**Background**
We supply a large manufacturer of home therapy equipment, who reopens our price every year. Its customers are recovering from a stroke or a hand operation and can't open or close their fingers unaided. It wants a pneumatic hand rehabilitation glove that moves the digits passively, driven by its existing table-top pump unit. This order is for the left hand, size M, at 20,000 a year.

**Goals**
- Take the digits from straight to a fist. The summed bend is at least 200° for index, middle and ring finger, 160° for the little finger and 140° for the thumb.
- Give each digit at least 0.07 N·m, closing and opening, over the whole stroke.
- Run six full cycles a minute, and last 50,000 cycles.
- Let a helper leave out any digit by hand while the others go on.
- Release the hand when the hose is unplugged.
- Cost no more than €28 to make, with room for yearly reductions.

**Constraints**
- Air supply: one line, 3 litres a minute of free air, 100 kPa working pressure, 130 kPa at stall and 65 kPa suction.
- The unit's socket takes a 7.5 mm spigot, 11 mm long. Its latch enters a groove 6.3 mm in diameter and 1.6 mm wide, centred 3 mm from the socket's face.
- The hose reaches at least 1 m and survives a 30 N snag.
- No electric parts on the hand.
- Hands 170 to 185 mm long, wrists 160 to 185 mm round, thumbs up to 18 mm across.
- No more than 250 g without the hose.
- At rest, with the hose coiled on top, the glove lies in a tray of 170 by 240 mm.
- Nothing hard may touch the skin of the digits or the back of the hand.
- It is worn daily, with sweat and damp wiping.

**Design reasoning**

**What one air line must do to five digits**

1. *Suction sizes the drive.* The line gives 100 kPa to close but only 65 kPa to open, and both must yield 0.07 N·m. A small air cylinder on a 14 mm lever would need 5 N, so a 10 mm bore. Its stroke would be 49 mm for 200° (3.49 rad × 14 mm). A straight body of that length can't lie along a bending finger. A rubber finger that curls when inflated bends well, but suction doesn't straighten it. A bellows along the back of each digit works both ways: it lengthens to curl the digit and shortens to open it. The wearer's bones are the skeleton, so there are no hinge pins, gears or motors.

2. *Bellows section.* Crests are 16 mm, roots 10 mm and the wall 0.7 mm. The mean mid-wall diameter is 12.3 mm, which gives 119 mm². That is about 12 N at 100 kPa, 15.5 N at stall (I allow 17 N for swelling) and 7.7 N under suction.

3. *Lever.* Sewn straight onto the cloth, the bellows' axis would stand 8 mm up, 9 mm above the middle of the 2 mm cloth. Even the full suction pull then gives only 7.7 × 9 = 0.069 N·m. I raise the axis to 13 mm, for a lever of 14 mm.

| Every digit | Needed | Given |
|---|---|---|
| Closing, in a worn fist | 0.07 N·m | 5.9 N × 14 mm = 0.083 N·m |
| Opening, wide open | 0.07 N·m | 6.2 N × 14 mm = 0.087 N·m |

The 5.9 and 6.2 N are estimates of what the stretched or closed folds leave of the thrust. The stretched back takes a further share of the closing moment, as the check below shows.

4. *Moulded half-closed.* Each bellows is moulded in a resting curl: 87° for the three long fingers, 72° for the little finger and 51° for the thumb. The folds then work both ways from there. Between two holders on a finger stand four folds in 12.7 mm. Opening by 21° a gap takes 5.1 mm and leaves 7.6 mm, at which four crests of 1.9 mm close up. Closing by 28° a gap adds 6.8 mm.

**Keeping the bellows on a moving back**

5. *Holders.* A pressurised bellows bows away from a bent finger. At 42.5° between holders, 17 N lifts each clip with about 12 N. A sewn sleeve would rub the crests and hide a leak. I use C-shaped clips, open to one side, which hold the bellows by plain 11 mm necks. The index, middle and ring finger have eight holders each, the thumb and little finger seven. That makes 38: 28 clips, five base anchors and five tip anchors.

6. *Fixing through the cloth.* A backer inside the cloth has two shoulders that pass through it and two pins that are welded into the holder's foot. Screws would need 76 fasteners a glove, which the €28 doesn't bear. The shoulders stop the weld with 1.5 mm left for the cloth. Anchors carry the thrust 13 mm up, so their backers are 13 mm long instead of 6.5 mm.

7. *A back that grows.* The cloth lies about 10 mm above the finger joints. From rest to a fist, 140° or 2.44 rad, it must grow by 24 mm. A tape under the clips would stop the finger. The backs are 2 mm neoprene with the stretch along the digit, 30 % under 7 N. Stretch foam covers every backer, to keep it off the skin.

8. *Fingertips.* Each finger has a 25 mm tip pocket and a 16 mm loop, with a window between them. The thumb has one 48 mm pocket, which runs past its last joint so that the bellows doesn't push it off.

9. *Wrap and straps.* Suction in five bellows pulls the wrap toward the fingertips with 5 × 7.7 = 39 N, which the cuff alone resists. The wrap therefore closes round the wrist with flaps that lap by 32 mm across the palm at the widest setting, and lap further on thin wrists. Three straps through the webs of the hand hold it against thrust the other way.

**Choosing digits, without wires**

10. *Stopcocks.* Five solenoid valves would let the unit choose digits, but they put electric parts on the hand and take a large share of the €28. A bought quarter-turn stopcock in each branch does it by hand. A plain one would trap its air when shut, and could keep its digit clenched after the hose is unplugged. I use vented ones, which when shut close off the feed and open the bellows to the outside air. A peg stops the plug at open and shut, because turned the other way it would seal the bellows. A left-out digit goes back to its resting curl, so the helper holds the index finger open if the thumb is to close past it.

11. *Manifold.* A chain of four tees would scatter twelve hose joints over the wrist. One distributor with an inlet and five outlets sits in a box of 73 by 40 by 18 mm. It lies crosswise behind the cuff, because lengthwise it would add 33 mm toward the 240 mm tray limit.

12. *Snagged hose.* The hose is crimped at both ends. The box hangs on a 20 mm webbing tab, looped round a bar in its base and sewn to both sides of the cuff. At 30 N the bar sees 30 × 21.5 / 8 = 81 N·mm, or about 17 MPa.

**Making, at 20,000 a year**
- Bellows: high-tear silicone, 75 Shore A, pressed in one length. Core and cavity set every wall, which a blown part wouldn't give at 0.7 mm. The core is also held through the tip, so a plug closes that hole. Middle and ring finger share a mould, so four serve five digits.
- Holders and backers: PA6, injection moulded. It is tough enough to snap and it welds.
- Nipples, tip plugs and hose plug: acetal, injection moulded, which keeps its size when damp.
- Manifold shells, distributor and its plugs: ABS, injection moulded. The distributor's ends are welded shut.
- Wrap, finger backs, loops, straps, the wide strap's web pad and nail pads: die-cut flat. Index and ring finger share one back.
- Thumb back and pockets: neoprene drawn over a pad and trimmed.
- Bought: vented stopcocks, 6 × 3.5 mm silicone tube, hook tape, binding, webbing, lining foam, thread, brass ferrules, O-ring and two screws.

**Assembly and service**
1. Sew the binding, the flap's hook patch, the backs and the manifold's tab, with its base, onto the flat wrap.
2. Digit by digit, thumb first and then little finger to index: weld the holders through the cloth, stick on nail pad and lining, and sew on loop and pocket.
3. Plug that digit's bellows, crimp it on its nipple, test it for leaks and snap it in sideways. The next finger's holders aren't there yet to block the way.
4. Hook on the straps.
5. Join distributor, feed tubes, stopcocks and hose, lay them in the base, and screw on the cover from below.
6. Push on the link tubes.

A leaking thumb or index bellows comes out sideways once its tube is off. For the other three, the neighbouring finger's holders must first be folded aside with the cloth, which is to be tested. Two screws open the manifold.

**Check against the brief**
- Bend: to be tested on the hand. The bellows' travel allows 227° for the long fingers, 184° for the little finger and 163° for the thumb, and all open past straight. Closing together, the drawn long fingers meet side by side at 122°, and the thumb stops on the index finger's tip at about 55°. Whether the fingers slide on to 200° from there has to be tested; if not, their holders have to be turned apart. The buyer has to be asked whether the thumb may reach 140° past an opened index finger.
- Moment: to be tested. The estimates are 0.083 N·m closing and 0.087 N·m opening. In a fist the back pulls with 7 N, which cuts closing to 5.9 × 24 − 7 × 10 = 72 N·mm. That is too close for estimates, so a softer cloth has to be sought.
- Six cycles a minute: to be tested. Five chambers of at most 20 ml at 2 bar absolute hold up to 200 ml of free air, or 1.2 litres a minute.
- 50,000 cycles, and 130 kPa at stall: to be tested. The folds stretch by about half in a fist, and this is the main risk to life.
- Leaving out a digit: met, by its stopcock.
- Release when unplugged: met with each stopcock fully open or fully shut. Open digits vent through the hose, shut ones through their stopcocks. Half turned, at 45°, the ways should still overlap: on the 6 mm plug a 2.2 mm bore reaches 21.5° to each side and a 3 mm vent slot 30°, together 51.5°. Whether a bought one left half turned still vents has to be tested, and the price of the vented stopcocks has to be worked out.
- Cost: not costed. Parts and labour have to be priced against the €28 and the yearly reductions. Manual stopcocks, welded holders and shared cuts and moulds serve it.
- Socket: met, with a 7.5 × 11 mm spigot and the latch groove as given.
- Hose: 1.2 m, met. The 30 N snag is to be tested along its whole path, from the hose's crimps through the distributor's seat to the tab's seam.
- No electric parts: met.
- Fit: to be tested on hands and wrists at both limits, and on 18 mm thumbs.
- Mass: to be weighed. The estimate is about 190 g.
- Tray: met, at about 150 by 216 mm over the clips and the hose's bends.
- Nothing hard on the skin: not shown yet inside the glove. Foam covers all 38 backers, but the 14 mm lining overlaps their 13.5 mm by only 0.25 mm a side, and has to be wider or placed in a jig. Whether a thumb closed over the fingers meets their holders is to be tested.
- Sweat and wiping: to be tested. Damp PA6 softens, and the base anchor's latch on the nipple may lose more than half its hold.

Two more points stay open. The manifold has one fixing and can swing, so a second has to be tried. A loose cuff lets the whole wrap creep under suction; its grip must be proved at 39 N, or improved.

design.py (build123d, millimetres) builds the pieces and their assembly, and ends with product, the parts list, where each made piece names the folder of its shop programs. Its other words: bodies: what moves as one, the first standing still; joins: how the copies of a body hold; joints: a tree, each at 0 in the pose drawn; order: each copy with the way it comes from, and how far; show: about six seconds of the product at work; stands: false if it is held, hung or bolted down; mounted: what a wall, door or bench holds; slings: cloth or cord fast to two bodies; yearly: how many are made in a year; spec: the ratings, loads, sizes and flows of such a product; drives: what moves each axis; tools: tool points with their payload. Part 1 of 2:

FILE: design.py
"""Pneumatic hand rehabilitation glove, left hand, size M. Fingers up, the back of the hand toward -y.

Every frame on the glove has X across, Y toward the fingertips and Z off the cloth.
"""

import math

from build123d import *


# Digits: the base anchor's place (x, y, z), then heading, roll and pitch
digit_bases = {
    "thumb": (48.8, 22.5, 87, -4.5, 80, -16),  # it leans and is rolled toward the palm, to meet the index finger's tip
    "middle": (-12.3, 0, 109.5, 2.5, 3, 0),
    "ring": (-24.8, 0, 100.5, 13.5, -3, 0),
    "little": (-49.3, 2.7, 95.5, 15, -10, 0),
}
index_base = (30.8, 3, 5.5)  # beside the middle finger's: across, along, heading
long_gap, short_gap = 23.5, 17  # from holder to holder on the wrap
straight_gaps = {"thumb": [long_gap, long_gap], "index": [short_gap], "middle": [long_gap], "ring": [long_gap], "little": [short_gap]}
holder_count = {"thumb": 7, "index": 8, "middle": 8, "ring": 8, "little": 7}
knuckle = 2  # the last holder that stands still; the folds before it really give a little with the back of the hand
finger_arc, thumb_arc = (63, 14.5), (75, 12.8)  # the cloth at rest: its radius, and its bend from holder to holder
axis_h = 13  # bellows' axis above the cloth
weld_tight = 0.3  # interference of the shear joints that are welded

# Bellows, pressed in one length on a steel core
bellows_grade = "high-tear silicone rubber, platinum-cured, 75 Shore A, 7 MPa"
crest_d, neck_d, folds, crest_r, root_r = 16, 11, 4, 0.95, 0.3
bellows_bore, bellows_wall = 8.6, 0.7  # one bore through roots and necks; the folds keep round to -1 bar, and swell 5 % at the pump's stall
root_d = bellows_bore + 2 * bellows_wall
socket_l, spigot_l, spigot_barb_d, spigot_tip_d, spigot_cone = 4, 4.4, 9.3, 8.2, 1.5  # its cuff, and the barb in it
crimp_bore, crimp_l, crimp_at = 10.4, 2.5, 0.2  # the ring behind that barb as crimped, flush with the cuff, whose wall it squeezes by a quarter
stem_d, button_d, button_t, shoulder_l = 6.4, 9.4, 2.5, 0.3  # the tip
tip_bore, tip_wall = 3.5, 1  # the core is held through the tip too
tip_plug_d, tip_plug_l, tip_cap_d, tip_cap_t, tip_plug_bore = 4.2, 5.2, 8, 1.3, 1.6  # the plug that closes this hole
pip_d, pip_h = 3.2, 0.6  # on its cap; the soft button springs it into a dimple of the tip anchor

# Holders
clip_l, clip_w, clip_h, clip_shoulder, shoulder_r = 6.5, 15, 20.6, 17.6, 3
clip_throat, anchor_throat, jaw_reach, clip_draft = 7, 10.3, 5.5, 1
lip_l, lip_flare = 0.8, 20  # a throat's length, and the lead-in before it
anchor_wall, anchor_nose, anchor_foot, nose_h = 2, 6.3, 3.5, 11
slot_l, slot_h, slot_top, slot_floor, stem_throat = 3.8, 10, 17.9, 2.2, 5.4  # the tip anchor's T-slot
relief_d, relief_y, relief_depth = 1.8, 1.8, 6.5  # cores out its foot
pin_d, pin_pitch, pin_l, pin_hole_depth, pin_draft, pin_lead = 3.5, 7.5, 2.8, 6, 0.6, 0.3
pin_guide_d, pin_guide_l = 3.6, 1.2  # a hole's mouth locates its pin before the weld begins
post_d, post_core_d = 4.5, 1.8  # the shoulder under a pin, on which the weld stops
cloth_pinched = 1.5  # that shoulder's height: what is left of the cloth between a holder's foot and its backer
backer_l, backer_draft, backer_edge_r = 13.5, 3, 0.6
clip_backer, anchor_backer = (6.5, 1.2, 3), (13, 1.6, 4)  # along the digit, thickness, corner radius
anchor_heel = 3  # an anchor's backer is set this far toward the next holder, where the cloth pulls
inner_r = 0.5  # in the inside corners of mouldings

# Air line; barbs for soft tube 6 x 3.5
tube_d, tube_bore, air_bore = 6, 3.5, 2.2
barb_stem_d, barb_d, barb_tip_d, barb_cone = 3.9, 4.4, 3.6, 2.5
collar_d, collar_t, flange_d, nipple_end, nipple_tube = 10, 1, 6.4, -9.5, -4.5
nipple_wall, nipple_play, stem_seat, stem_catch = 1.5, 0.2, barb_stem_d + 0.2, barb_stem_d - 0.7  # its stem snaps into the base anchor's wall
jaw_slit, jaw_slit_reach, jaw_slit_r = 3, 5.3, 1.2  # in that wall, wide and well rounded at its root, where the jaw springs open by the catch
cock_d, cock_plug_d, cock_stem_d, cock_foot, cock_neck, cock_top = 9.2, 6, 8, -7, 5, 12
cock_bead_zs, cock_bead_r = (-3.9, 4.2), 0.4  # a bead round the body below and above the tubes
cock_vent = (3, 0.8)  # width and height of a slot in the body's side and one in the plug; when shut, they open the bellows to the outside air
cock_peg_d, cock_peg_h, cock_peg_at, cock_peg_play = 1, 1.4, 3.7, 0.1  # a peg on the body's neck stops the plug at open and shut
cock_reach, cock_hub_d, wing_l, wing_w, wing_t = 10, 11, 25, 4.8, 2.6
cock_places = {
    "thumb": (61.5, 12.5, 58.5, -2, 85, -16),
    "index": (13.2, -10, 79.5, -14, -14, -2),
    "middle": (-4.7, -11.5, 77.5, 9, -7, 0),
    "ring": (-20.2, -12, 73.5, 10, -19, 0),
    "little": (-40.3, -12, 70.5, 34, -5, -3),
}
front_leads, rear_lead = {"index": 9, "middle": 11, "ring": 11, "little": 8}, 17.5  # tubes run straight as far as the manifold's wall
loop_way = [(17.5, -15.5, 15.5), (35, -9.5, 12), (52.5, -3, 21), (59.5, 5.5, 39)]
hose_way = [(-20, -8.5, 6.5), (-6, 4, 3.5), (8.5, 19.5, 4), (22, 34, 16), (30, 52.5, 31.5)]  # the hose is 1.2 m long; drawn as far as the palm
plug_place = (31.5, 68, 60, 0, 0, -12)
plug_grip_d, plug_grip_l, plug_spigot_d, plug_spigot_l, plug_barb_l = 9, 10, 7.5, 11, 8
latch_d, latch_w, latch_at = 6.3, 1.6, 13  # the groove for the latch of the pump unit's socket
ferrule_d, ferrule_bore, ferrule_l, ferrule_at = 6.4, 5.7, 3, 0.5  # as crimped, from the hose's end
ring_bore, ring_cord, ring_groove_w, ring_at = 5, 1.5, 2, 17  # O-ring 5 x 1.5

# Manifold, about the level of its tubes
box_place = (-8, -13, 37.7, 7.5, -7, -3)
box_half = [(0, 21, 60), (33.5, 16.5, 6), (37.5, -2, 40), (33.5, -20, 5)]  # corners of the right half: x, y, radius
box_h, box_wall, box_draft, box_edge_r, box_play = 18, 1.6, 3, 2, 0.25
panel_inset, panel_depth, panel_draft = 4, 0.6, 35
gate_start, gate_l, gate_flare, tube_play, tongue_t = 11, 12, 0.5, 0.1, 2.2  # the tubes' ways through the wall
port_pitch = 14
front_ports = {"little": -1.5 * port_pitch, "ring": -0.5 * port_pitch, "middle": 0.5 * port_pitch, "index": 1.5 * port_pitch}
rear_ports = {"supply": -1.5 * port_pitch, "thumb": 1.5 * port_pitch}
rail_y, rail_l, rail_d, rail_bore, rail_reach, rail_tube = 3, 56, 7.6, 4.8, 11, 4.5  # the distributor
rail_plug_t, rail_plug_l, saddle_w, saddle_t, saddle_gap, saddle_play, rib_draft = 1.2, 2.5, 14, 1.1, 0.2, 0.1, 0.6
screw_x, screw_y, screw_seat, screw_l, boss_d, pilot_d = 29.4, -6, -6.9, 9.5, 4.4, 1.8
well_d, well_boss_d, screw_hole_d = 5, 7, 2.6
tab_w, tab_t, tab_lap = 20, 1, 30  # the loop of webbing that holds it on the cuff, which lies between the loop's two ends
lap_place, tab_drop = (-11, 0.15, 71, 7.5, 1, 0), 6.9  # the middle of that lap on the wrap; from the base down to the cuff's inside
bar_y, bar_w, bar_t, tab_slot = 9, 5, 2.4, (tab_w + 1.5, 2)  # the loop goes through two slots and round a bar in the base

# Cloth: neoprene faced with stretch jersey; the wrap's outer face is loop pile
# A digit's back lies 10 above the wearer's joints, and so grows by 25 in a fist. It is cut with its stretch along the digit, 30 % under 7 N,
# and nothing that is sewn or stuck to it is rigid lengthwise; when the digit opens, it puckers between the holders
cloth_t, wrap_t, hook_t, binding_t = 2, 3, 1.2, 1
cloth_hole_d, seam_y = post_d, 5  # a seam lies this far beyond a holder
finger_w, waist_depth, waist_slope = 24, 3, 3  # a finger's back has a waist where a strap passes
waist_side = {"index": -1, "middle": 1, "ring": -1, "little": 1}
knuckle_seams = {"little": (-10, 10), "ring": (-10, 7), "middle": (-8, 10), "index": (-10, 10)}  # their ends on the wrap's edge
tip_l, tip_r = 7.5, 7  # of a finger's cloth beyond the end of its arc
thumb_w, thumb_r, thumb_lap = 26, 5.5, 3
hood_angle, hood_h, hood_nose = 29.5, 11.5, 32.5  # the thumb's back: where on its arc it stands highest over its rim, how high, and how far it runs on
# On the palm side a digit's tip lies in a straight pocket; a finger has a loop too, and a window between the two at its last joint
# The thumb's pocket runs on past that joint, so that the bellows can't push it off a thumb that grips
finger_pouch = (finger_w, 18, 11.5)  # width, depth under the rim, radius
thumb_pocket_depth, thumb_pocket_r = 4, 3.5  # empty, it lies nearly flat; its girth of 58 takes a thumb of 18 unstretched
finger_pocket_l, thumb_pocket_l, loop_l, pocket_angle, pocket_nose, tool_depth = 25, 48, 16, -1.5, 14, 19
lining_w, lining_t, lining_over = 14, 1.5, 1.5  # stretch foam between the backers and the skin
nail_pad_w, nail_pad_end = 20, {"finger": 10.5, "thumb": 5}  # in a pocket it is wider, and caught in the pocket's seam
cuff_z, binding_w, binding_end_x = 48, 6, -44
side_top_z, palm_top_z = 96, 108
web_facet = (28, 2.3, 113, -2, 18)
side_facet, palm_facet = (-60, 9.5, 91, 25, -104), (0, 42, 108, 0, 192, -11)  # the palm side tapers to the wrist
wrap_radii = [9, 12, 20, 20, 20, 6, 14]  # from the thumb side of the palm round the back
# The cuff grips the wrist and holds the wrap back against suction. It is drawn at its widest; the outer flap draws up as far as the thumb's holders
inner_end_x, outer_end_x, inner_end_r, outer_end_r, ball_x = -24, 8, 15, 25, 30  # the flaps' ends on the palm
flap_patch_at = (-9, 73)  # x, z; sewn under the outer flap, hooks toward the inner one

# Straps: where each starts (aside, ahead, pitch, turn), its bends (run, angle, radius) and its cut (u, v, width)
wide_w, narrow_w, palm_w, waist_w, palm_bend_r = 29, 13, 15, 8, 10
index_strap_at, little_strap_at = (13.1, 0, 0, -2), (-12.7, -2.5, 3, 0.5)
wide_bends, index_bends, little_bends = [(55.5, 137, 4.5)], [(36, 35, 25), (32, 117, 5)], [(40, 36, 25), (32, 116, 5)]
wide_cut = [(4.5, -29.5, wide_w), (9.3, -2, 25), (8, 35, 27), (6, 60, 24), (8, 100, 27), (10, 126, wide_w), (12, 158, wide_w)]
index_cut = [(-3, -23, narrow_w), (0, 0, 12), (0, 26, 12), (-1, 46, 9), (-1, 80, 9), (-2, 118, narrow_w), (-2.5, 138, palm_w), (-2.5, 172, palm_w)]
little_cut = [(0.5, -19, narrow_w), (0, -8, 12), (0, 3, 10), (0, 28, 10), (0.5, 48, waist_w), (1, 80, waist_w), (4, 112, narrow_w), (4.5, 132, palm_w), (2.5, 166, palm_w)]
pad_start, pad_end, pad_start_w, pad_end_w = Vector(8.5, 34), Vector(5, 80), 28, 26
patch_l, wide_patch_w, narrow_patch_w, flap_patch, patch_r = 25, 18, 9, (30, 30), 2

# Stitches
thread_d, stitch_pitch, stitch_inset, box_stitch_r = 0.5, 3.5, 1.4, 2.5
zigzag_w, zigzag_pitch, cuff_pitch, cross_seam_l = 3, 2.5, 5, 17.5
tack_y = tab_lap / 2 - zigzag_w  # a tack across each end of the tab's lap, and a box between them


def attitude(x, y, z, heading=0, roll=0, pitch=0):
    """A frame on the glove; with no angles it lies on the back of the hand."""
    return Pos(x, y, z) * Rot(90, 0, 0) * Rot(0, 0, heading) * Rot(pitch, 0, 0) * Rot(0, roll, 0)


class Curl:
    """The arc of a digit's cloth."""

    def __init__(self, radius, step):
        self.radius, self.step, self.seam_angle = radius, step, math.degrees(seam_y / radius)

    def along(self, angle):
        return Pos(0, 0, -self.radius) * Rot(-angle, 0, 0) * Pos(0, 0, self.radius)


finger_curl, thumb_curl = Curl(*finger_arc), Curl(*thumb_arc)
curls = {digit: thumb_curl if digit == "thumb" else finger_curl for digit in holder_count}


def holders(digit):
    """The frames of a digit's holders, from base anchor to tip anchor."""
    across_by, along_by, heading = index_base
    frames = [attitude(*digit_bases[digit]) if digit != "index" else attitude(*digit_bases["middle"]) * Pos(across_by, along_by, 0) * Rot(0, 0, heading)]
    for gap in straight_gaps[digit]:
        frames.append(frames[-1] * Pos(0, gap, 0))
    while len(frames) < holder_count[digit]:
        frames.append(frames[-1] * curls[digit].along(curls[digit].step))
    return frames


stations = {digit: holders(digit) for digit in holder_count}
digits = list(stations)
fingers = digits[1:]
last = {digit: holder_count[digit] - 1 for digit in digits}
on_wrap = {digit: len(straight_gaps[digit]) for digit in digits}  # the last holder that stands on the wrap
backer_z = -cloth_pinched
upright = (Align.CENTER, Align.CENTER, Align.MIN)
pin_places = [(-pin_pitch / 2, 0), (pin_pitch / 2, 0)]
box_frame, lap_frame = attitude(*box_place), attitude(*lap_place)
cock_frames = {digit: attitude(*place) for digit, place in cock_places.items()}
plug_frame = attitude(*plug_place)


# ---------------------------------------------------------------- cloth


class Cloth:
    """A flat sheet of thickness t, laid under a row of facets and rolled from each to the next on these mean radii."""

    def __init__(self, facets, radii, t):
        self.facets, self.radii, self.t = facets, radii, t
        self.frames, self.rolls = [facets[0] * Pos(0, 0, -t / 2)], []
        for facet, radius in zip(facets[1:], radii):
            ahead = Plane(self.frames[-1].inverse() * facet * Pos(0, 0, -t / 2))
            way, angle = Vector(ahead.z_dir.X, ahead.z_dir.Y), math.acos(ahead.z_dir.Z)
            start = ahead.z_dir.dot(ahead.origin) / way.length - radius * math.tan(angle / 2)
            self.rolls.append((Plane(way.normalized() * start, way, (0, 0, 1)).location, radius, radius * angle))
            self.frames.append(self.rolled(len(self.rolls) - 1, radius * angle))

    def rolled(self, k, along):
        """Where the flat sheet lies, this far into roll k."""
        line, radius, _ = self.rolls[k]
        return self.frames[k] * line * Pos(0, 0, -radius) * Rot(0, math.degrees(along / radius), 0) * Pos(-along, 0, radius) * line.inverse()

    def over(self, gap, t):
        """A second layer that lies this far outside."""
        return Cloth([facet * Pos(0, 0, gap + t) for facet in self.facets], [r + gap + (t + self.t) / 2 for r in self.radii], t)

    def flat(self, k, point):
        """A point of facet k in the flat."""
        spot = (self.frames[k].inverse() * Pos(point)).position
        return spot.X, spot.Y

    def seam(self, k, plane, steps=6):
        """The line, in the flat, in which roll k meets a plane."""
        line, _, length = self.rolls[k]
        spots = []
        for along in (length * i / steps for i in range(steps + 1)):
            ruling = Plane(self.rolled(k, along) * line * Pos(along, 0, 0))
            slide = (plane.origin - ruling.origin).dot(plane.z_dir) / ruling.y_dir.dot(plane.z_dir)
            spots.append(tuple((line * Pos(along, slide, 0)).position)[:2])
        return spots

    def place(self, u, v):
        """The frame on the cloth's outer face at a point of the flat."""
        frame = self.frames[0]
        for k, (line, _, length) in enumerate(self.rolls):
            along = (line.inverse() * Pos(u, v, 0)).position.X
            if along > 0:
                frame = self.rolled(k, min(along, length))
            if along < length:
                break
        return frame * Pos(u, v, self.t / 2)


def outline(corners):
    """A face through corners (x, y) or (x, y, radius)."""
    face = Face(Wire.make_polygon([c[:2] for c in corners]))
    for x, y, *radius in corners:
        if radius:
            face = face.fillet_2d(radius[0], [face.vertices().sort_by_distance((x, y, 0))[0]])
    return face


def roll_lofts(cloth, k, corners):
    """What lies of a pattern in roll k, lofted through its sections."""
    line, _, length = cloth.rolls[k]
    spots = [(line.inverse() * Pos(*c[:2], 0)).position for c in corners]
    sides = list(zip(spots, spots[1:] + spots[:1]))
    first, last = max(0, min(p.X for p in spots)), min(length, max(p.X for p in spots))
    if last - first < 0.01:
        return []
    sharp = {round(b.X, 4) for (a, b), (_, c) in zip(sides, sides[1:] + sides[:1]) if first + 0.05 < b.X < last - 0.05 and (b - a).get_angle(c - b) > 20}
    stops = [first, *sorted(sharp), last]

    def section(along):
        cuts = [a.Y + (b.Y - a.Y) * (along - a.X) / (b.X - a.X) for a, b in sides if abs(b.X - a.X) > 1e-3 and min(a.X, b.X) - 1e-4 <= along <= max(a.X, b.X) + 1e-4]
        low, high, half = min(cuts), max(cuts), cloth.t / 2
        return cloth.rolled(k, along) * line * Wire.make_polygon([(along, low, -half), (along, high, -half), (along, high, half), (along, low, half)])

    return [Solid.make_loft([section(a + (b - a) * i / 6) for i in range(7)]) for a, b in zip(stops, stops[1:])]


def draped(cloth, corners, holes=()):
    """The cut pattern as it lies in the glove."""
    flat, far, spans = outline(corners), 400, []
    for k, frame in enumerate(cloth.frames):
        face = flat
        if k > 0:
            line, _, length = cloth.rolls[k - 1]
            face = face - line * Pos(length - far, 0, 0) * Face.make_rect(2 * far, 2 * far)
        if k < len(cloth.rolls) and face:
            face = face - cloth.rolls[k][0] * Pos(far, 0, 0) * Face.make_rect(2 * far, 2 * far)
        spans += [frame * Pos(0, 0, -cloth.t / 2) * Solid.extrude(f, (0, 0, cloth.t)) for f in (face.faces() if face else []) if f.area > 0.01]
        if k < len(cloth.rolls):
            spans += roll_lofts(cloth, k, corners)
    sheet = spans[0].fuse(*spans[1:], tol=1e-3) if len(spans) > 1 else spans[0]
    punches = [cloth.place(u, v) * Pos(0, 0, -cloth.t - 1) * Solid.make_cylinder(cloth_hole_d / 2, cloth.t + 2) for u, v in holes]
    return sheet.cut(*punches) if punches else sheet


def sewn(pattern):
    with BuildPart() as piece:
        add(draped(*pattern))
    return piece.part


def across(frame):
    """The plane square to a frame's Y."""
    return Plane(frame * Rot(-90, 0, 0))


def spot(frame, x=0, y=0, z=0):
    return (frame * Pos(x, y, z)).position


# The wrap goes from the palm round the thumb side and the back to the palm again, where its outer flap hooks on.
inner_flap = attitude(*palm_facet)
outer_flap = inner_flap * Pos(0, 0, hook_t + wrap_t)
back_facets = [stations[digit][0] for digit in ("middle", "ring", "little")]
wrap = Cloth([inner_flap, stations["thumb"][0], attitude(*web_facet), *back_facets, attitude(*side_facet), outer_flap], wrap_radii, wrap_t)
wrap_facet = {"thumb": 1, "index": 3, "middle": 3, "ring": 4, "little": 5}
wrap_seams = {digit: stations[digit][on_wrap[digit]] * Pos(0, seam_y, 0) for digit in digits}
thumb_seam = wrap_seams["thumb"] * Pos(0, -thumb_lap, 0)


def on_palm(flap, x, z):
    """The point of a palm flap at this x and z."""
    plane = Plane(flap)
    return Vector(x, plane.origin.Y - (plane.z_dir.X * (x - plane.origin.X) + plane.z_dir.Z * (z - plane.origin.Z)) / plane.z_dir.Y, z)


def cuff_line(cloth, z):
    """The line, in the flat, that runs round the wrist at this height."""
    round_wrist = [p for k in range(len(cloth.rolls)) for p in cloth.seam(k, Plane.XY.offset(z), 6 if cloth.rolls[k][2] > 8 else 1)]
    return [cloth.flat(0, on_palm(inner_flap, inner_end_x, z)), *round_wrist, cloth.flat(7, on_palm(outer_flap, outer_end_x, z))]


def wrap_pattern():
    knuckles = [wrap.flat(wrap_facet[digit], spot(wrap_seams[digit], x)) for digit, ends in knuckle_seams.items() for x in ends]
    top = [
        (*wrap.flat(7, on_palm(outer_flap, outer_end_x, palm_top_z)), outer_end_r),
        wrap.seam(6, Plane.XY.offset(palm_top_z))[-1],
        wrap.seam(5, Plane.XY.offset(side_top_z))[-1],
        *knuckles,
        *wrap.seam(1, across(thumb_seam))[::-1],
        wrap.flat(1, spot(wrap_seams["thumb"], -clip_w / 2)),
        *wrap.seam(0, across(wrap_seams["thumb"]))[::-1],
        wrap.flat(0, on_palm(inner_flap, ball_x, palm_top_z)),
        (*wrap.flat(0, on_palm(inner_flap, inner_end_x, palm_top_z)), inner_end_r),
    ]
    holes = [wrap.flat(wrap_facet[digit], spot(frame, *pin)) for digit in stations for frame in stations[digit][: on_wrap[digit] + 1] for pin in pin_places]
    return wrap, cuff_line(wrap, cuff_z) + top, holes


binding = wrap.over(0, binding_t)  # the tape folds round the edge; only its outer half is drawn


def bound_edge(inset):
    """The line, in the flat, this far inside the cuff's edge, the outer flap's end and its edge across the palm."""
    corner, top = (binding.flat(7, on_palm(outer_flap, outer_end_x - inset, z)) for z in (cuff_z + inset, palm_top_z - inset))
    end = binding.flat(7, on_palm(outer_flap, binding_end_x, palm_top_z - inset))
    return [*cuff_line(binding, cuff_z + inset)[:-1], corner, (*top, outer_end_r - inset), end]


def binding_pattern():
    return binding, bound_edge(0) + bound_edge(binding_w)[::-1]


def strip(digit, depth, t, shift=0):
    """A layer this deep under a digit's holders, in the frame of its tip anchor; the flat runs back from the angle shift."""
    curl = curls[digit]
    ends = (shift, shift - curl.step * (last[digit] - on_wrap[digit]))
    return Cloth([curl.along(angle) * Pos(0, 0, -depth) for angle in ends], [curl.radius - depth - t / 2], t)


def back_of(finger):
    return strip(finger, 0, cloth_t, finger_curl.seam_angle)


def along_back(angle):
    """How far along a finger's flat back an angle from its tip anchor lies."""
    return (finger_curl.radius - cloth_t / 2) * math.radians(angle - finger_curl.seam_angle)


def back_corners(finger, inset=0):
    """The outline of a finger's flat back, from the wrap's edge round the tip."""
    half, end, side = finger_w / 2 - inset, tip_l - inset, waist_side[finger]
    root, first, second = (along_back((k - last[finger]) * finger_curl.step + finger_curl.seam_angle) for k in (on_wrap[finger], knuckle, knuckle + 1))
    waist = [(half, first - waist_slope), (half - waist_depth, first), (half - waist_depth, second), (half, second + waist_slope)]
    corners = [(half, root), *waist, (half, end, tip_r - inset), (-half, end, tip_r - inset), (-half, root)]
    return [(side * x, *rest) for x, *rest in corners][::side]


def back_pattern(finger):
    """One length from the wrap's edge to the fingertip."""
    holes = [(x, along_back(-k * finger_curl.step)) for k in range(last[finger] - on_wrap[finger]) for x, _ in pin_places]
    return back_of(finger), back_corners(finger), holes


def holder_runs(digit, cloth):
    """Where a digit's holders stand on a flat strip, from the tip back."""
    count, length = last[digit] - on_wrap[digit], cloth.rolls[0][2]
    runs = [-length * k / count for k in range(count + 1)]
    for gap in straight_gaps[digit][::-1]:
        runs.append(runs[-1] - gap)
    return runs


def oblong(width, start, end, *radius):
    """The corners of a strip; a radius rounds its far end."""
    return [(-width / 2, start), (width / 2, start), (width / 2, end, *radius), (-width / 2, end, *radius)]


def lining_run(digit):
    """A digit's lining, where it starts behind the base anchor, and where it meets the nail pad on the last clip's backer."""
    cloth = strip(digit, clip_backer[1] - backer_z, lining_t)
    runs = holder_runs(digit, cloth)
    return cloth, runs[-1] + anchor_heel - anchor_backer[0] / 2 - lining_over, runs[1]


def lining_pattern(digit):
    cloth, start, end = lining_run(digit)
    return cloth, oblong(lining_w, start, end)


def nail_pad_pattern(digit):
    """Under the last clip and the tip anchor, which press the digit shut."""
    cloth, _, start = lining_run(digit)
    return cloth, oblong(nail_pad_w, start, nail_pad_end["thumb" if digit == "thumb" else "finger"], tip_r - cloth_t)


def loop_pattern():
    """A plain oblong, which hangs as a U under a finger's back."""
    width, depth, radius = finger_pouch
    sides = [Pos(side * width / 2, 0, 0) * Rot(0, side * 90, 0) for side in (1, -1)]
    cloth = Cloth([sides[0], Pos(0, 0, -depth) * Rot(0, 180, 0), sides[1]], [radius - cloth_t / 2] * 2, cloth_t)
    return cloth, [cloth.flat(k, (x * (width - cloth_t) / 2, y * loop_l / 2, 0)) for k, x, y in ((0, 1, -1), (2, -1, -1), (2, -1, 1), (0, 1, 1))]


thumb_rim = stations["thumb"][knuckle] * thumb_curl.along(hood_angle) * Pos(0, 0, -hood_h)
hood_root = -thumb_curl.radius * math.sin(math.radians(hood_angle - thumb_curl.seam_angle))
hood_holes = [thumb_rim.inverse() * frame * Pos(*pin, 0) for frame in stations["thumb"][knuckle + 1 :] for pin in pin_places]
pocket_frames = {finger: stations[finger][-1] * finger_curl.along(pocket_angle) * Pos(0, pocket_nose, -cloth_t) for finger in fingers}
pocket_frames["thumb"] = thumb_rim
loop_frames = {finger: stations[finger][-3] * Pos(0, 0, -cloth_t) for finger in fingers}


# Straps hook onto the back of the wrap, pass through a web of the hand and hook onto its palm side.
strap_lift = hook_t + cloth_t


def strap_cloth(back, bends, flap=outer_flap):
    """A strap from its frame on the back, over bends (run, angle, radius), onto a flap on the palm."""
    facets = [back * Pos(0, 0, strap_lift)]
    for run, angle, _ in bends:
        facets.append(facets[-1] * Pos(0, run, 0) * Rot(-angle, 0, 0))
    return Cloth([*facets, flap * Pos(0, 0, strap_lift)], [radius for *_, radius in bends] + [palm_bend_r], cloth_t)


def strap_back(facet, aside, ahead, pitch, turn):
    return facet * Pos(aside, ahead, 0) * Rot(pitch, 0, turn)


straps = {
    "wide": (strap_cloth(attitude(*web_facet), wide_bends, inner_flap), wide_cut),
    "index": (strap_cloth(strap_back(stations["middle"][0], *index_strap_at), index_bends), index_cut),
    "little": (strap_cloth(strap_back(stations["ring"][0], *little_strap_at), little_bends), little_cut),
}


def strap_line(name):
    return [Vector(u, v) for u, v, _ in straps[name][1]]


def strap_pattern(name):
    cloth, line = straps[name]
    centres, left, right = strap_line(name), [], []
    for i, (_, _, width) in enumerate(line):
        way = (centres[min(i + 1, len(line) - 1)] - centres[max(i - 1, 0)]).normalized()
        side, end = Vector(way.Y, -way.X) * width / 2, [0.45 * width] * (i in (0, len(line) - 1))
        right.append((*tuple(centres[i] + side)[:2], *end))
        left.append((*tuple(centres[i] - side)[:2], *end))
    return cloth, right + left[::-1]


def strap_end(name, end):
    """The frame on a strap's outer face over the hook patch at its first (0) or last (-1) end."""
    centres = strap_line(name)
    way = (centres[2 if end == 0 else -3] - centres[end]).normalized()
    middle = centres[end] + way * (patch_l / 2 + straps[name][1][end][2] / 3.5)
    return straps[name][0].place(middle.X, middle.Y) * Rot(0, 0, math.degrees(math.atan2(-way.X, way.Y)))


pad_cloth = straps["wide"][0].over(0, cloth_t)


def pad_pattern():
    ends = ((pad_start, -pad_start_w), (pad_start, pad_start_w), (pad_end, pad_end_w), (pad_end, -pad_end_w))
    return pad_cloth, [(centre.X + width / 2, centre.Y) for centre, width in ends]


def make_wrap():
    return sewn(wrap_pattern())


def make_cuff_binding():
    return sewn(binding_pattern())


def make_finger_back():
    return sewn(back_pattern("index"))


def make_middle_finger_back():
    return sewn(back_pattern("middle"))


def make_little_finger_back():
    return sewn(back_pattern("little"))


def make_lining(digit):
    return sewn(lining_pattern(digit))


def make_nail_pad(digit):
    return sewn(nail_pad_pattern(digit))


def make_finger_loop():
    return sewn(loop_pattern())


def pocket_pad(pouch, length, inset):
    """The room of a digit's tip, this far inside the pocket's outer face; the origin is on the rim, at the nose."""
    width, depth, radius = pouch
    with BuildPart(mode=Mode.PRIVATE) as pad:
        with BuildSketch(Plane.XZ.offset(inset)) as section:
            Rectangle(width - 2 * inset, depth - inset, align=(Align.CENTER, Align.MAX))
            fillet(section.vertices().group_by(Axis.Y)[0], radius - inset)
        extrude(amount=length - inset)
        nose = pad.edges().group_by(Axis.Y)[-1]
        fillet(nose - nose.group_by(Axis.Z)[-1], tip_r - inset)
    return pad.part


def make_finger_pocket():
    with BuildPart() as pocket:
        add(pocket_pad(finger_pouch, finger_pocket_l, 0))
        add(pocket_pad(finger_pouch, finger_pocket_l, cloth_t), mode=Mode.SUBTRACT)
    return pocket.part


def hood_corners(inset, root):
    half, nose = thumb_w / 2 - inset, hood_nose - inset
    return [(half, root), (half, nose, tip_r - inset), (-half, nose, tip_r - inset), (-half, root)]


def hood_pad(inset, root=hood_root):
    """The room of the thumb over the rim, this far inside the cloth's outer face."""
    with BuildPart(mode=Mode.PRIVATE) as pad:
        with BuildSketch():
            add(outline(hood_corners(inset, root)))
        extrude(amount=hood_h + 1)
        with Locations((0, 0, hood_h - thumb_curl.radius)):
            Cylinder(thumb_curl.radius - inset, 2 * thumb_w, rotation=(0, 90, 0), mode=Mode.INTERSECT)
        crown = pad.faces().sort_by(Axis.Z)[-1]
        fillet(crown.edges().sort_by(Axis.Y)[1:], thumb_r - inset)
    return pad.part


def make_thumb_back():
    """One piece from the wrap to the tip."""
    with BuildPart() as back:
        add(hood_pad(0))
        add(hood_pad(cloth_t), mode=Mode.SUBTRACT)
        with Locations(*hood_holes):
            Cylinder(cloth_hole_d / 2, 3 * cloth_t, mode=Mode.SUBTRACT)
    return back.part


def thumb_pad(inset, length=thumb_pocket_l):
    """The room of the thumb under the rim, this far inside the pocket's outer face."""
    with BuildPart(mode=Mode.PRIVATE) as pad:
        with BuildSketch():
            add(outline(hood_corners(inset, hood_nose - length)))
        extrude(amount=inset - thumb_pocket_depth)
        fillet(pad.faces().sort_by(Axis.Z)[0].edges().sort_by(Axis.Y)[1:], thumb_pocket_r - inset)
    return pad.part


def make_thumb_pocket():
    with BuildPart() as pocket:
        add(thumb_pad(0))
        add(thumb_pad(cloth_t), mode=Mode.SUBTRACT)
    return pocket.part


def make_wide_strap():
    return sewn(strap_pattern("wide"))


def make_index_strap():
    return sewn(strap_pattern("index"))


def make_little_strap():
    return sewn(strap_pattern("little"))


def make_web_pad():
    return sewn(pad_pattern())


def make_hook_patch(width, length=patch_l):
    with BuildPart() as patch:
        with BuildSketch():
            RectangleRounded(width, length, patch_r)
        extrude(amount=hook_t)
    return patch.part


running = [(0, 0, -0.8), (0.2, 0, 0), (0.8, 0, 0)]  # one stitch: share of the pitch, aside, height
running_through = [(0, 0, -wrap_t - 2 * tab_t), *running[1:]]  # both ends of the manifold's tab, and the wrap between them
overedge = [(0, 0, -cloth_t), (0.2, 0, 0), (0.55, stitch_inset, 0), (0.75, stitch_inset, -cloth_t)]  # it stretches with the cloth
over_rim = [(0, -cloth_t / 2, -stitch_inset), (0.2, 0, -stitch_inset), (0.5, 0, 0), (0.8, 0, -stitch_inset)]  # the same on an upright wall
zigzag = [(0, -zigzag_w / 2, 0), (0.5, zigzag_w / 2, -0.1)]


def stitched(line, stitch, place=Pos, pitch=stitch_pitch):
    """Sewing thread along a line of the flat."""
    count, sections = round(line.length / pitch), []
    for i in range(count):
        for share, aside, height in stitch:
            at, ahead = line @ ((i + share) / count), line % ((i + share) / count)
            frame = place(at.X, at.Y) * Rot(0, 0, math.degrees(math.atan2(-ahead.X, ahead.Y))) * Pos(aside, 0, height)
            sections.append(Wire.make_rect(thread_d, thread_d, across(frame)))
    with BuildPart() as thread:
        add(Solid.make_loft(sections, ruled=True))
    return thread.part


def make_box_stitches(width):
    return stitched(RectangleRounded(width - 2 * stitch_inset, patch_l - 2 * stitch_inset, box_stitch_r).wire(), running)


def make_pad_stitches():
    return stitched(Line(pad_start + (0, 1), pad_end - (0, 1)), zigzag, pad_cloth.place, zigzag_pitch)


def make_tab_box_stitches():
    return stitched(RectangleRounded(tab_w - 2 * stitch_inset, 2 * (tack_y - zigzag_w), box_stitch_r).wire(), running_through)


def make_cuff_stitches():
    *_, corner, top, _ = corners = bound_edge(binding_w / 2)
    line = Wire.make_polygon([c[:2] for c in corners], close=False)
    for x, y, radius in ((*corner, binding_w), top):
        line = line.fillet_2d(radius, [line.vertices().sort_by_distance((x, y))[0]])
    return stitched(line, zigzag, binding.place, cuff_pitch)


def make_thumb_root_stitches():
    return stitched(Wire.make_polygon(wrap.seam(1, across(thumb_seam * Pos(0, -zigzag_w / 2, 0))), close=False), zigzag, wrap.place, zigzag_pitch)


def make_cross_stitches():
    """Across the seam of a finger's back with the wrap, and across the manifold's tab."""
    return stitched(Line((-cross_seam_l / 2, 0), (cross_seam_l / 2, 0)), zigzag, pitch=zigzag_pitch)


def seam_round(corners):
    """An outline without the side from its last corner to its first."""
    edges = outline(corners).edges()
    return Wire(edges - [edges.sort_by_distance((Vector(*corners[0]) + Vector(*corners[-1])) / 2)[0]])


def make_edge_stitches(digit):
    if digit == "thumb":
        return stitched(seam_round(hood_corners(0, hood_root)), over_rim)
    corners = sorted(back_corners(digit, stitch_inset), key=lambda corner: -corner[1])  # a seam ends at the waist, where a clip stands too near the edge
    right, left = ([corner for corner in corners if side * corner[0] > 0][:2] for side in (1, -1))
    return stitched(seam_round(right[::-1] + left), overedge, back_of(digit).place)


# ---------------------------------------------------------------- bellows
# A bellows is moulded in its digit's resting curl, near the middle of its stroke; core and cavity set every wall


def gap_frame(gap, share):
    """The frame at a share of the way from one holder to the next; a gap is a length or a Curl."""
    return gap.along(gap.step * share) if isinstance(gap, Curl) else Pos(0, gap * share, 0)


def fold_rings(gap, wall):
    """The circles (frame, diameter) of the folds from one neck to the next, this far under the outer skin; each run of them spans a rounded crest or root."""
    length = (spot(gap_frame(gap, 1), z=axis_h) - (0, 0, axis_h)).length - clip_l
    rise, step = (crest_d - root_d) / 2 - crest_r - root_r, length / (2 * folds)
    flank = math.atan2(rise, step) + math.asin((crest_r + root_r) / math.hypot(rise, step))

    def arc(y, d, radius):
        return [((y + abs(radius) * math.sin(flank * k / 2)) / length, d - 2 * radius * (1 - math.cos(flank * k / 2))) for k in range(-2, 3)]

    crest, root = (crest_d - 2 * wall, crest_r - wall), (root_d - 2 * wall, -root_r - wall)
    neck, inset = (root, 0) if wall else ((neck_d, -root_r), (neck_d - root_d) / 2 / math.tan(flank))
    runs = [arc(inset, *neck)[2:], *(arc(i * step, *(crest if i % 2 else root)) for i in range(1, 2 * folds)), arc(length - inset, *neck)[:3]]
    return [[(gap_frame(gap, share) * Pos(0, clip_l * (0.5 - share), axis_h), d) for share, d in run] for run in runs]


def bellows_rings(digit, inside=False):
    """The circles of a bellows' outer or inner skin from its mouth to its button, in the frame of the base anchor."""
    frames = [stations[digit][0].inverse() * frame for frame in stations[digit]]
    gaps = straight_gaps[digit] + [curls[digit]] * (last[digit] - on_wrap[digit])
    folded = [[(frame * ring, d) for ring, d in run] for frame, gap in zip(frames, gaps) for run in fold_rings(gap, bellows_wall if inside else 0)]
    face, end = -clip_l / 2, button_y + button_t
    if inside:
        mouth_d, tip = bellows_bore, [(face - tip_wall, tip_bore), (end, tip_bore)]
    else:
        mouth_d, tip = neck_d, [(face - shoulder_l, neck_d), (face, stem_d), (button_y, stem_d), (button_y + 0.05, button_d), (end, button_d)]
    return [[(Pos(0, collar_front, axis_h), mouth_d)], *folded[:-1], *([(frames[-1] * Pos(0, y, axis_h), d)] for y, d in tip)]


def circle_at(frame, d):
    return frame * Rot(-90, 0, 0) * Edge.make_circle(d / 2)


def skin_faces(runs):
    """A skin that is lofted through each run of circles, and runs straight from one run to the next."""
    runs = [[circle_at(*ring) for ring in run] for run in runs]
    flanks = [Face.make_surface_from_curves(a[-1], b[0]) for a, b in zip(runs, runs[1:])]
    return flanks + [Shell.make_loft([Wire(circle) for circle in run]).face() for run in runs if len(run) > 1]


def make_bellows(digit):
    """Its skin runs from the button down the outside to the mouth, up the inside again, and across the button's face."""
    runs = [run[::-1] for run in bellows_rings(digit)[::-1]] + bellows_rings(digit, inside=True)
    with BuildPart() as bellows:
        add(Solid(Shell(skin_faces(runs + runs[:1]))).fix())
    return bellows.part


def make_tip_plug():
    """Stretches the bellows' tip by a fifth and stiffens its stem; the tip anchor's slot keeps it in."""
    root, end, lead = tip_plug_d / 2, tip_plug_d / 2 - 0.1, 0.4
    with BuildPart() as plug:
        with BuildSketch(Plane.XZ):
            cap = [(0, tip_cap_t + pip_h), (pip_h, tip_cap_t + pip_h), (pip_d / 2, tip_cap_t), (tip_cap_d / 2 - 0.1, tip_cap_t), (tip_cap_d / 2, 0)]
            Polygon(*cap, (root, 0), (end, 2 * lead - tip_plug_l), (end - lead, -tip_plug_l), (tip_plug_bore / 2 + 0.1, -tip_plug_l), (tip_plug_bore / 2, -lead), (0, -lead), align=None)
        revolve(axis=Axis.Z)
    return plug.part


# ---------------------------------------------------------------- holders


def lead_in(seat_d, throat):
    """The corners of the funnel before a throat, about the middle of its seat."""
    start = math.sqrt(seat_d**2 - throat**2) / 2 + lip_l
    mouth = throat / 2 + (clip_w - start) * math.tan(math.radians(lip_flare))
    return [(start, throat / 2), (start, -throat / 2), (clip_w, -mouth), (clip_w, mouth)]


def holder_outline(seat_d=0, throat=0):
    """A holder seen along its digit; with a seat it is a C that opens toward +X."""
    with BuildSketch(Plane.XZ, mode=Mode.PRIVATE) as sketch:
        with BuildLine():
            Polyline((-clip_w / 2, clip_shoulder), (-clip_w / 2, 0), (clip_w / 2, 0), (clip_w / 2, clip_shoulder))
            ThreePointArc((clip_w / 2, clip_shoulder), (0, clip_h), (-clip_w / 2, clip_shoulder))
        make_face()
        fillet(sketch.vertices().group_by(Axis.Y)[-1], shoulder_r)
        if seat_d:
            with Locations((0, axis_h)):
                Circle(seat_d / 2, mode=Mode.SUBTRACT)
                Rectangle(clip_w, throat, align=(Align.MIN, Align.CENTER), mode=Mode.SUBTRACT)
                Polygon(*lead_in(seat_d, throat), align=None, mode=Mode.SUBTRACT)
            with Locations((jaw_reach, axis_h)):
                Rectangle(clip_w, clip_h, align=Align.MIN, mode=Mode.SUBTRACT)
    return sketch.sketch


def pin_r(height):
    return pin_d / 2 - height * math.tan(math.radians(pin_draft))


def pin_holes():
    """Each begins with a guide, and goes on as the tight land of a shear weld."""
    land, floor = ((pin_r(height) - weld_tight / 2, height) for height in (pin_guide_l, pin_hole_depth))
    guide = [(pin_guide_d / 2 + 0.05, 0), (pin_guide_d / 2, pin_guide_l - pin_lead / 2)]
    with BuildPart(mode=Mode.PRIVATE) as holes:
        with Locations(*pin_places):
            add(Rot(90, 0, 0) * turned([*guide, land, floor]))
    return holes.part


def make_clip():
    profile, holes = holder_outline(neck_d, clip_throat), pin_holes()
    with BuildPart() as clip:
        extrude(profile, clip_l / 2, both=True, taper=clip_draft)
        add(holes, mode=Mode.SUBTRACT)
    return clip.part


collar_y = clip_l / 2 - socket_l - collar_t  # the nipple's collar bears here on the base anchor


def make_base_anchor():
    """A clip with a rear wall, which takes the bellows' thrust from the nipple's collar and latches the nipple's stem."""
    seat, rear, holes = holder_outline(neck_d, anchor_throat), holder_outline(stem_seat, stem_catch), pin_holes()
    with BuildPart() as anchor:
        extrude(Pos(0, collar_y, 0) * seat, clip_l / 2 - collar_y, dir=(0, 1, 0), taper=clip_draft)
        extrude(Pos(0, collar_y, 0) * rear, clip_l / 2 + collar_y, dir=(0, -1, 0), taper=clip_draft)
        with BuildSketch(Plane.XZ.offset(-collar_y)):
            with Locations((0, axis_h)):
                RectangleRounded(2 * jaw_slit_reach, jaw_slit, jaw_slit_r)
        extrude(amount=clip_l, taper=-clip_draft, mode=Mode.SUBTRACT)
        add(holes, mode=Mode.SUBTRACT)
    return anchor.part


button_y = anchor_wall - clip_l / 2  # the bellows' button bears here on the tip anchor


def button_pocket():
    """Takes the bellows' button from the side."""
    with BuildPart(mode=Mode.PRIVATE) as pocket:
        with BuildSketch(Plane.YZ.offset(slot_floor - clip_w / 2)):
            with Locations((button_y, slot_top)):
                RectangleRounded(slot_l, slot_h, inner_r, align=(Align.MIN, Align.MAX))
        extrude(amount=clip_w, taper=-clip_draft)
    return pocket.part


def keyhole_cut(length=clip_l):
    """The bellows' stem snaps in here."""
    with BuildPart(mode=Mode.PRIVATE) as keyhole:
        with BuildSketch(Plane.XZ):
            with Locations((0, axis_h)):
                Circle(stem_d / 2)
                Rectangle(clip_w / 2 + 1, stem_throat, align=(Align.MIN, Align.CENTER))
        extrude(amount=length)
        add(button_pocket(), mode=Mode.SUBTRACT)
    return keyhole.part


def dimple_pin():
    """Reaches across the button's pocket, and sinks the dimple for the tip plug's pip."""
    return Pos(0, 0, axis_h) * turned([(pip_d / 2 + 0.2, -clip_l / 2), (pip_d / 2 + 0.1, button_y + slot_l + pip_h + 0.2)])


def foot_relief():
    with BuildPart(mode=Mode.PRIVATE) as relief:
        with Locations((0, relief_y)):
            Cone(relief_d / 2, relief_d / 2 - 0.1, relief_depth, align=upright)
    return relief.part


def make_tip_anchor():
    profile, pocket, keyhole, holes, relief = holder_outline(), button_pocket(), keyhole_cut(), pin_holes(), foot_relief()
    with BuildPart() as anchor:
        with BuildSketch(Plane.YZ):
            with BuildLine():
                Polyline((0, clip_h + 1), (-clip_l / 2, clip_h + 1), (-clip_l / 2, -1), (anchor_foot, -1), (anchor_nose, nose_h))
                TangentArc((anchor_nose, nose_h), (0, clip_h + 1), tangent=(anchor_nose - anchor_foot, nose_h + 1))
            make_face()
        extrude(amount=clip_w / 2, both=True, taper=clip_draft)
        extrude(profile, clip_w, both=True, mode=Mode.INTERSECT)
        add([pocket, keyhole, holes, relief, dimple_pin()], mode=Mode.SUBTRACT)
    return anchor.part


def post_cores(thickness):
    """Hollow out a backer's shoulders from below."""
    with BuildPart(mode=Mode.PRIVATE) as cores:
        with Locations(*((x, y, -thickness) for x, y in pin_places)):
            Cone(post_core_d / 2 + 0.1, post_core_d / 2, thickness + cloth_pinched, align=upright)
    return cores.part


def backer_plate(length, thickness, corner_r, heel=0):
    """Its shoulders pass through the cloth and its pins into a holder's foot. The horn bears on its flat underside, under 6 from the weld."""
    cores = post_cores(thickness)
    with BuildPart() as backer:
        with BuildSketch():
            with Locations((0, -heel)):
                RectangleRounded(backer_l, length, corner_r)
        extrude(amount=-thickness, taper=backer_draft)
        fillet(backer.edges().group_by(Axis.Z)[0], backer_edge_r)
        with Locations(*pin_places):
            Cone(post_d / 2, post_d / 2 - 0.03, cloth_pinched, align=upright)
            with Locations((0, 0, cloth_pinched)):
                Cone(pin_r(0), pin_r(pin_l), pin_l, align=upright)
        chamfer(backer.edges().group_by(Axis.Z)[-1], pin_lead)
        add(cores, mode=Mode.SUBTRACT)
    return backer.part


def make_clip_backer():
    return backer_plate(*clip_backer)


def make_anchor_backer():
    """Longer and thicker: it keeps an anchor upright against the bellows' thrust."""
    return backer_plate(*anchor_backer, anchor_heel)


# ---------------------------------------------------------------- air line


def barb(root, tip):
    """The outline (radius, y) of a hose barb."""
    cone = tip - math.copysign(barb_cone, tip - root)
    return [(barb_stem_d / 2, root), (barb_stem_d / 2, cone), (barb_d / 2, cone), (barb_tip_d / 2, tip)]


def turned(points):
    """The solid round Y whose outline is these (radius, y)."""
    return Solid.revolve(outline([(0, points[0][1]), *points, (0, points[-1][1])]), 360, Axis.Y)


nipple_mouth, collar_front, flange_front = collar_y + collar_t + spigot_l, collar_y + collar_t, -clip_l / 2 - nipple_play
nipple_skin = [
    (spigot_tip_d / 2, nipple_mouth), (spigot_barb_d / 2, nipple_mouth - spigot_cone), (bellows_bore / 2, nipple_mouth - spigot_cone),
    (bellows_bore / 2, collar_front), (collar_d / 2, collar_front), (collar_d / 2, collar_y),
    (barb_stem_d / 2, collar_y), (barb_stem_d / 2, flange_front), (flange_d / 2, flange_front), (flange_d / 2, nipple_tube), *barb(nipple_tube, nipple_end),
]
nipple_room = [
    (bellows_bore / 2 - nipple_wall, nipple_mouth), (bellows_bore / 2 - nipple_wall - 0.1, collar_y + nipple_wall + 1),
    (air_bore / 2, collar_y + nipple_wall - 0.3), (air_bore / 2 - 0.1, nipple_end),
]


def make_inlet_nipple():
    """Collar and flange lie on either side of the base anchor's wall, against pressure and against suction. The bellows' cuff is crimped behind its large barb."""
    with BuildPart() as nipple:
        with BuildSketch():
            Polygon(*nipple_skin, *nipple_room[::-1])
        revolve(axis=Axis.Y)
    return nipple.part


def make_stopcock_body():
    with BuildPart() as body:
        with Locations((0, 0, cock_foot)):
            Cylinder(cock_d / 2, cock_neck - cock_foot, align=upright)
        fillet(body.edges().group_by(Axis.Z)[0], 2)
        with Locations(*((0, 0, z) for z in cock_bead_zs)):
            Torus(cock_d / 2, cock_bead_r)
        with Locations((0, cock_peg_at, cock_neck)):
            Cylinder(cock_peg_d / 2, cock_peg_h, align=upright)
        add([turned(barb(0, side * cock_reach)) for side in (-1, 1)])
        with Locations((0, 0, cock_foot + 1.5)):
            Cylinder(cock_plug_d / 2, cock_top - cock_foot, align=upright, mode=Mode.SUBTRACT)
        Cylinder(air_bore / 2, 2 * cock_reach, rotation=(90, 0, 0), mode=Mode.SUBTRACT)
        Box(cock_d, *cock_vent, align=(Align.MAX, Align.CENTER, Align.CENTER), mode=Mode.SUBTRACT)
    return body.part


def make_stopcock_plug():
    """Open with its wings along the tube, shut across it; the tight greased plug stays where it is set. Shut, its slot faces the bellows and its bore the body's vent."""
    peg_room = cock_peg_d / 2 + cock_peg_play
    hub_z = cock_top - wing_t - 0.6
    with BuildPart() as plug:
        with BuildSketch(Plane.XY.offset(hub_z)) as wings:
            Polygon((-wing_w / 2 + 0.3, -wing_l / 2), (wing_w / 2 - 0.3, -wing_l / 2), (wing_w / 2 + 0.5, 0), (wing_w / 2 - 0.3, wing_l / 2), (-wing_w / 2 + 0.3, wing_l / 2), (-wing_w / 2 - 0.5, 0))
            Circle(cock_hub_d / 2)
            fillet([v for v in wings.vertices() if abs(v.Y) > 1], 1.2)
        extrude(amount=wing_t)
        fillet(plug.edges().group_by(Axis.Z)[-1], 0.5)
        with BuildSketch(Plane.XZ):
            Polygon((0, cock_foot + 1.6), (cock_plug_d / 2 - 0.01, cock_foot + 1.6), (cock_plug_d / 2 - 0.01, cock_neck + 0.05), (cock_stem_d / 2, cock_neck + 0.05), (cock_stem_d / 2, cock_top), (0, cock_top))
        revolve(axis=Axis.Z)
        with Locations((0, 0, cock_top + 4)):
            Sphere(5, mode=Mode.SUBTRACT)
        Cylinder(air_bore / 2, cock_d, rotation=(90, 0, 0), mode=Mode.SUBTRACT)
        Box(cock_plug_d, *cock_vent, align=(Align.MIN, Align.CENTER, Align.CENTER), mode=Mode.SUBTRACT)
        with Locations((-peg_room, -peg_room, cock_neck)):  # the quarter in which the body's peg travels
            Box(cock_d, cock_d, cock_peg_h + 0.3, align=(Align.MIN, Align.MIN, Align.MIN), mode=Mode.SUBTRACT)
    return plug.part


def port(name, rear=False):
    """The frame where a tube starts on the distributor."""
    if rear:
        return box_frame * Pos(rear_ports[name], rail_y - rail_tube, 0) * Rot(0, 0, 180)
    return box_frame * Pos(front_ports[name], rail_y + rail_tube, 0)


def make_tube(start, lead, end, tail, way=()):
    """Soft tube in the frame of its start: straight over lead, then by way, and straight over tail up to its end."""
    end = start.inverse() * end
    with BuildPart() as tube:
        with BuildLine() as path:
            first = Line((0, 0, 0), (0, lead, 0))
            last = Line(spot(end, y=-tail), end.position)
            Spline(first @ 1, *(spot(start.inverse(), *p) for p in way), last @ 0, tangents=(first % 1, last % 0), tangent_scalars=(1, 1))
        with BuildSketch(Plane.XZ):
            Circle(tube_d / 2)
            Circle(tube_bore / 2, mode=Mode.SUBTRACT)
        sweep(path=path.wire())
    return tube.part


cock_tube = cock_d / 2 + 0.1  # a tube ends this far from a stopcock's axis


def make_feed_tube(digit):
    end, tail = cock_frames[digit] * Pos(0, -cock_tube, 0), cock_reach - cock_tube
    if digit == "thumb":
        return make_tube(port(digit, rear=True), rear_lead, end, tail, loop_way)
    return make_tube(port(digit), front_leads[digit], end, tail)


def link_start(digit):
    return cock_frames[digit] * Pos(0, cock_tube, 0)

def make_link_tube(digit):
    return make_tube(link_start(digit), cock_reach - cock_tube, stations[digit][0] * Pos(0, nipple_tube, axis_h), nipple_tube - nipple_end)


def make_supply_hose():
    return make_tube(port("supply", rear=True), rear_lead, plug_frame, plug_barb_l, hose_way)


def crimp_ring(d, bore, length, start):
    with BuildPart() as ring:
        with BuildSketch(Plane.XZ.offset(-start)):
            Circle(d / 2)
            Circle(bore / 2, mode=Mode.SUBTRACT)
        extrude(amount=-length)
    return ring.part


def make_ferrule():
    """Crimps the supply hose behind a barb, so that a tug doesn't pull it off."""
    return crimp_ring(ferrule_d, ferrule_bore, ferrule_l, ferrule_at)


def make_bellows_ferrule():
    return crimp_ring(neck_d, crimp_bore, crimp_l, collar_front + crimp_at)


def groove(d, width, y):
    """The outline (radius, y) of a groove in the plug's spigot."""
    return [(plug_spigot_d / 2, y - width / 2), (d / 2, y - width / 2), (d / 2, y + width / 2), (plug_spigot_d / 2, y + width / 2)]


hose_ends = [port("supply", rear=True), plug_frame * Rot(0, 0, 180)]
latch_groove, ring_groove = groove(latch_d, latch_w, latch_at), groove(ring_bore + 0.1, ring_groove_w, ring_at)
plug_l = plug_grip_l + plug_spigot_l
plug_skin = [
    *barb(0, -plug_barb_l)[::-1],
    (plug_grip_d / 2 - 0.5, 0), (plug_grip_d / 2, 0.5), (plug_grip_d / 2, 2), (plug_grip_d / 2 - 0.7, plug_grip_l / 2), (plug_grip_d / 2, plug_grip_l),
    (plug_spigot_d / 2, plug_grip_l), *latch_groove, *ring_groove, (plug_spigot_d / 2, plug_l - 0.8), (plug_spigot_d / 2 - 0.6, plug_l),
]
plug_room = [(air_bore / 2, -plug_barb_l), (air_bore / 2 - 0.1, 0), (air_bore / 2 + 0.2, 0), (air_bore / 2 + 0.4, plug_l)]


def make_hose_plug():
    """Latches into the socket of the pump unit."""
    notches = [(barb_stem_d / 2, 0), (plug_spigot_d / 2, plug_grip_l), *latch_groove[1:3], *ring_groove[1:3]]
    with BuildPart() as plug:
        with BuildSketch() as section:
            Polygon(*plug_skin, *plug_room[::-1], align=None)
            fillet([section.vertices().sort_by_distance(notch)[0] for notch in notches], inner_r / 2)
        revolve(axis=Axis.Y)
    return plug.part


def make_o_ring():
    with BuildPart() as ring:
        Torus((ring_bore + ring_cord) / 2, ring_cord / 2)
    return ring.part


# ---------------------------------------------------------------- manifold

box_rim, box_top = -box_h / 2, box_h / 2
screw_places = [(-screw_x, screw_y), (screw_x, screw_y)]
saddle_places = [(-port_pitch, rail_y), (port_pitch, rail_y)]


def box_prism(inset, z0, z1, taper=box_draft):
    """The manifold's plan, this far inside the rim at z0, drawn up to z1 with its draft."""
    with BuildPart(mode=Mode.PRIVATE) as prism:
        with BuildSketch(Plane.XY.offset(z0)):
            add(outline([*box_half, *((-x, y, r) for x, y, r in box_half[:0:-1])][::-1]))
            if inset:
                offset(amount=-inset)
        extrude(amount=z1 - z0)
        draft([face for face in prism.faces() if abs(face.normal_at().Z) < 0.5], Plane.XY.offset(z0), taper)
    return prism.part


def tube_gates(play):
    """Prisms through the front and rear wall, from the rim up to each tube's axis."""
    with BuildPart(mode=Mode.PRIVATE) as gates:
        for ports, side in ((front_ports, 1), (rear_ports, -1)):
            with BuildSketch(Plane.XZ.offset(-side * gate_start)):
                with Locations(*((x, 0) for x in ports.values())):
                    top = tube_d / 2 + tube_play - play
                    Polygon((-top - gate_flare, box_rim), (top + gate_flare, box_rim), (top, 0), (-top, 0))
                    Circle(tube_d / 2 + tube_play, mode=Mode.SUBTRACT if play else Mode.ADD)
            extrude(amount=-side * gate_l)
    return gates.part


def cover_skin():
    with BuildPart(mode=Mode.PRIVATE) as skin:
        add(box_prism(0, box_rim, box_top))
        fillet(skin.edges().group_by(Axis.Z)[-1], box_edge_r)
        add(box_prism(panel_inset, box_top - panel_depth, box_top + 0.2, -panel_draft), mode=Mode.SUBTRACT)
    return skin.part


def edges_at(part, z):
    return part.edges().filter_by(Plane.XY).filter_by_position(Axis.Z, z - 0.01, z + 0.01)


def make_manifold_cover():
    skin, gates = cover_skin(), tube_gates(0)
    ceiling, boss_z = box_top - panel_depth - box_wall, screw_seat + box_wall
    with BuildPart() as cover:
        add(skin)
        add(box_prism(box_wall, box_rim, ceiling), mode=Mode.SUBTRACT)
        add(gates, mode=Mode.SUBTRACT)
        with BuildSketch(Plane.XY.offset(boss_z)):  # screw bosses
            with Locations(*screw_places):
                Circle(boss_d / 2)
        extrude(amount=ceiling - boss_z, taper=-rib_draft)
        with BuildSketch(Plane.XY.offset(saddle_gap)):  # saddles on the distributor
            with Locations(*saddle_places):
                Rectangle(saddle_t, saddle_w)
        extrude(amount=ceiling - saddle_gap, taper=-rib_draft)
        fillet(edges_at(cover, ceiling), inner_r)
        with BuildSketch(Plane.XY.offset(boss_z)):
            with Locations(*screw_places):
                Circle(pilot_d / 2)
        extrude(amount=ceiling - boss_z, taper=rib_draft, mode=Mode.SUBTRACT)
        with Locations((0, rail_y, 0)):
            Cylinder(rail_d / 2 + saddle_play, rail_l, rotation=(0, 90, 0), mode=Mode.SUBTRACT)
    return cover.part


def screw_wells():
    with BuildPart(mode=Mode.PRIVATE) as wells:
        with Locations(*((x, y, box_rim) for x, y in screw_places)):
            Cone(well_d / 2 + 0.1, well_d / 2, screw_seat - box_rim, align=upright)
            Cylinder(screw_hole_d / 2, screw_seat + box_wall - box_rim, align=upright)
    return wells.part


def make_manifold_base():
    """Lies in the cover's rim; its tongues close the gates under the tubes."""
    gates, wells, floor = tube_gates(box_play), screw_wells(), box_rim + box_wall
    with BuildPart() as base:
        add(box_prism(0, box_rim, -1))
        add(box_prism(tongue_t, floor, 0, -1), mode=Mode.SUBTRACT)
        add(gates, mode=Mode.INTERSECT)
        add(box_prism(box_wall + box_play, box_rim, floor))
        with Locations(*((x, y, floor) for x, y in screw_places)):
            Cone(well_boss_d / 2 + 0.2, well_boss_d / 2, screw_seat - box_rim, align=upright)
        add(wells, mode=Mode.SUBTRACT)
        with BuildSketch(Plane.XY.offset(-saddle_gap)):  # saddles
            with Locations(*saddle_places):
                Rectangle(saddle_t, saddle_w)
        extrude(amount=floor + saddle_gap, taper=-rib_draft)
        fillet([edge for wire in base.faces().filter_by(Plane.XY).sort_by(SortBy.AREA)[-2].inner_wires() for edge in wire.edges()], inner_r)
        with Locations((0, rail_y, 0)):
            Cylinder(rail_d / 2 + saddle_play, rail_l, rotation=(0, 90, 0), mode=Mode.SUBTRACT)
        with BuildSketch(Plane.YZ) as bar:  # the tab's bar and slots
            with Locations((bar_y, floor)):
                Trapezoid(bar_w, bar_t - box_wall, 80, align=(Align.CENTER, Align.MIN))
            fillet(bar.vertices().group_by(Axis.Y)[-1], inner_r)
        extrude(amount=tab_slot[0] / 2 + 1, both=True)
        with BuildSketch(Plane.XY.offset(box_rim)):
            with Locations(*((0, bar_y + side * (bar_w + tab_slot[1]) / 2) for side in (-1, 1))):
                RectangleRounded(*tab_slot, inner_r)
        extrude(amount=bar_t, taper=-rib_draft, mode=Mode.SUBTRACT)
    return base.part


rail_ports = [(x, 1) for x in front_ports.values()] + [(x, -1) for x in rear_ports.values()]
rail_room = [(rail_bore / 2, rail_l / 2), (rail_bore / 2, rail_l / 2 - rail_plug_l), (rail_bore / 2 - 0.3, 0)]


def port_room(side):
    return [(air_bore / 2 - 0.1, 0), (air_bore / 2, side * rail_reach)]


def make_distributor():
    """One inlet and five outlets on a cross tube."""
    with BuildPart() as rail:
        Cylinder(rail_d / 2, rail_l, rotation=(0, 90, 0))
        add([Pos(x, 0, 0) * turned(barb(0, side * rail_reach)) for x, side in rail_ports])
        add([Rot(0, 0, turn) * turned(rail_room) for turn in (-90, 90)], mode=Mode.SUBTRACT)
        add([Pos(x, 0, 0) * turned(port_room(side)) for x, side in rail_ports], mode=Mode.SUBTRACT)
    return rail.part


def make_distributor_plug():
    """Welded into each end of the cross tube."""
    seat = (rail_bore + weld_tight) / 2
    with BuildPart() as plug:
        with BuildSketch(Plane.XZ):
            Polygon((0, rail_plug_t), (rail_d / 2 - 0.1, rail_plug_t), (rail_d / 2, 0), (seat, 0), (seat, 0.6 - rail_plug_l), (rail_bore / 2 - 0.3, -rail_plug_l), (1.1, -rail_plug_l), (1, 0), (0, 0))
        revolve(axis=Axis.Z)
    return plug.part


def tab_section(frame, y, z):
    """The webbing's section, with its underside at z of a frame, in the manifold's frame."""
    return box_frame.inverse() * frame * Pos(0, y, z + tab_t / 2) * Face.make_rect(tab_w, tab_t, Plane.XZ)
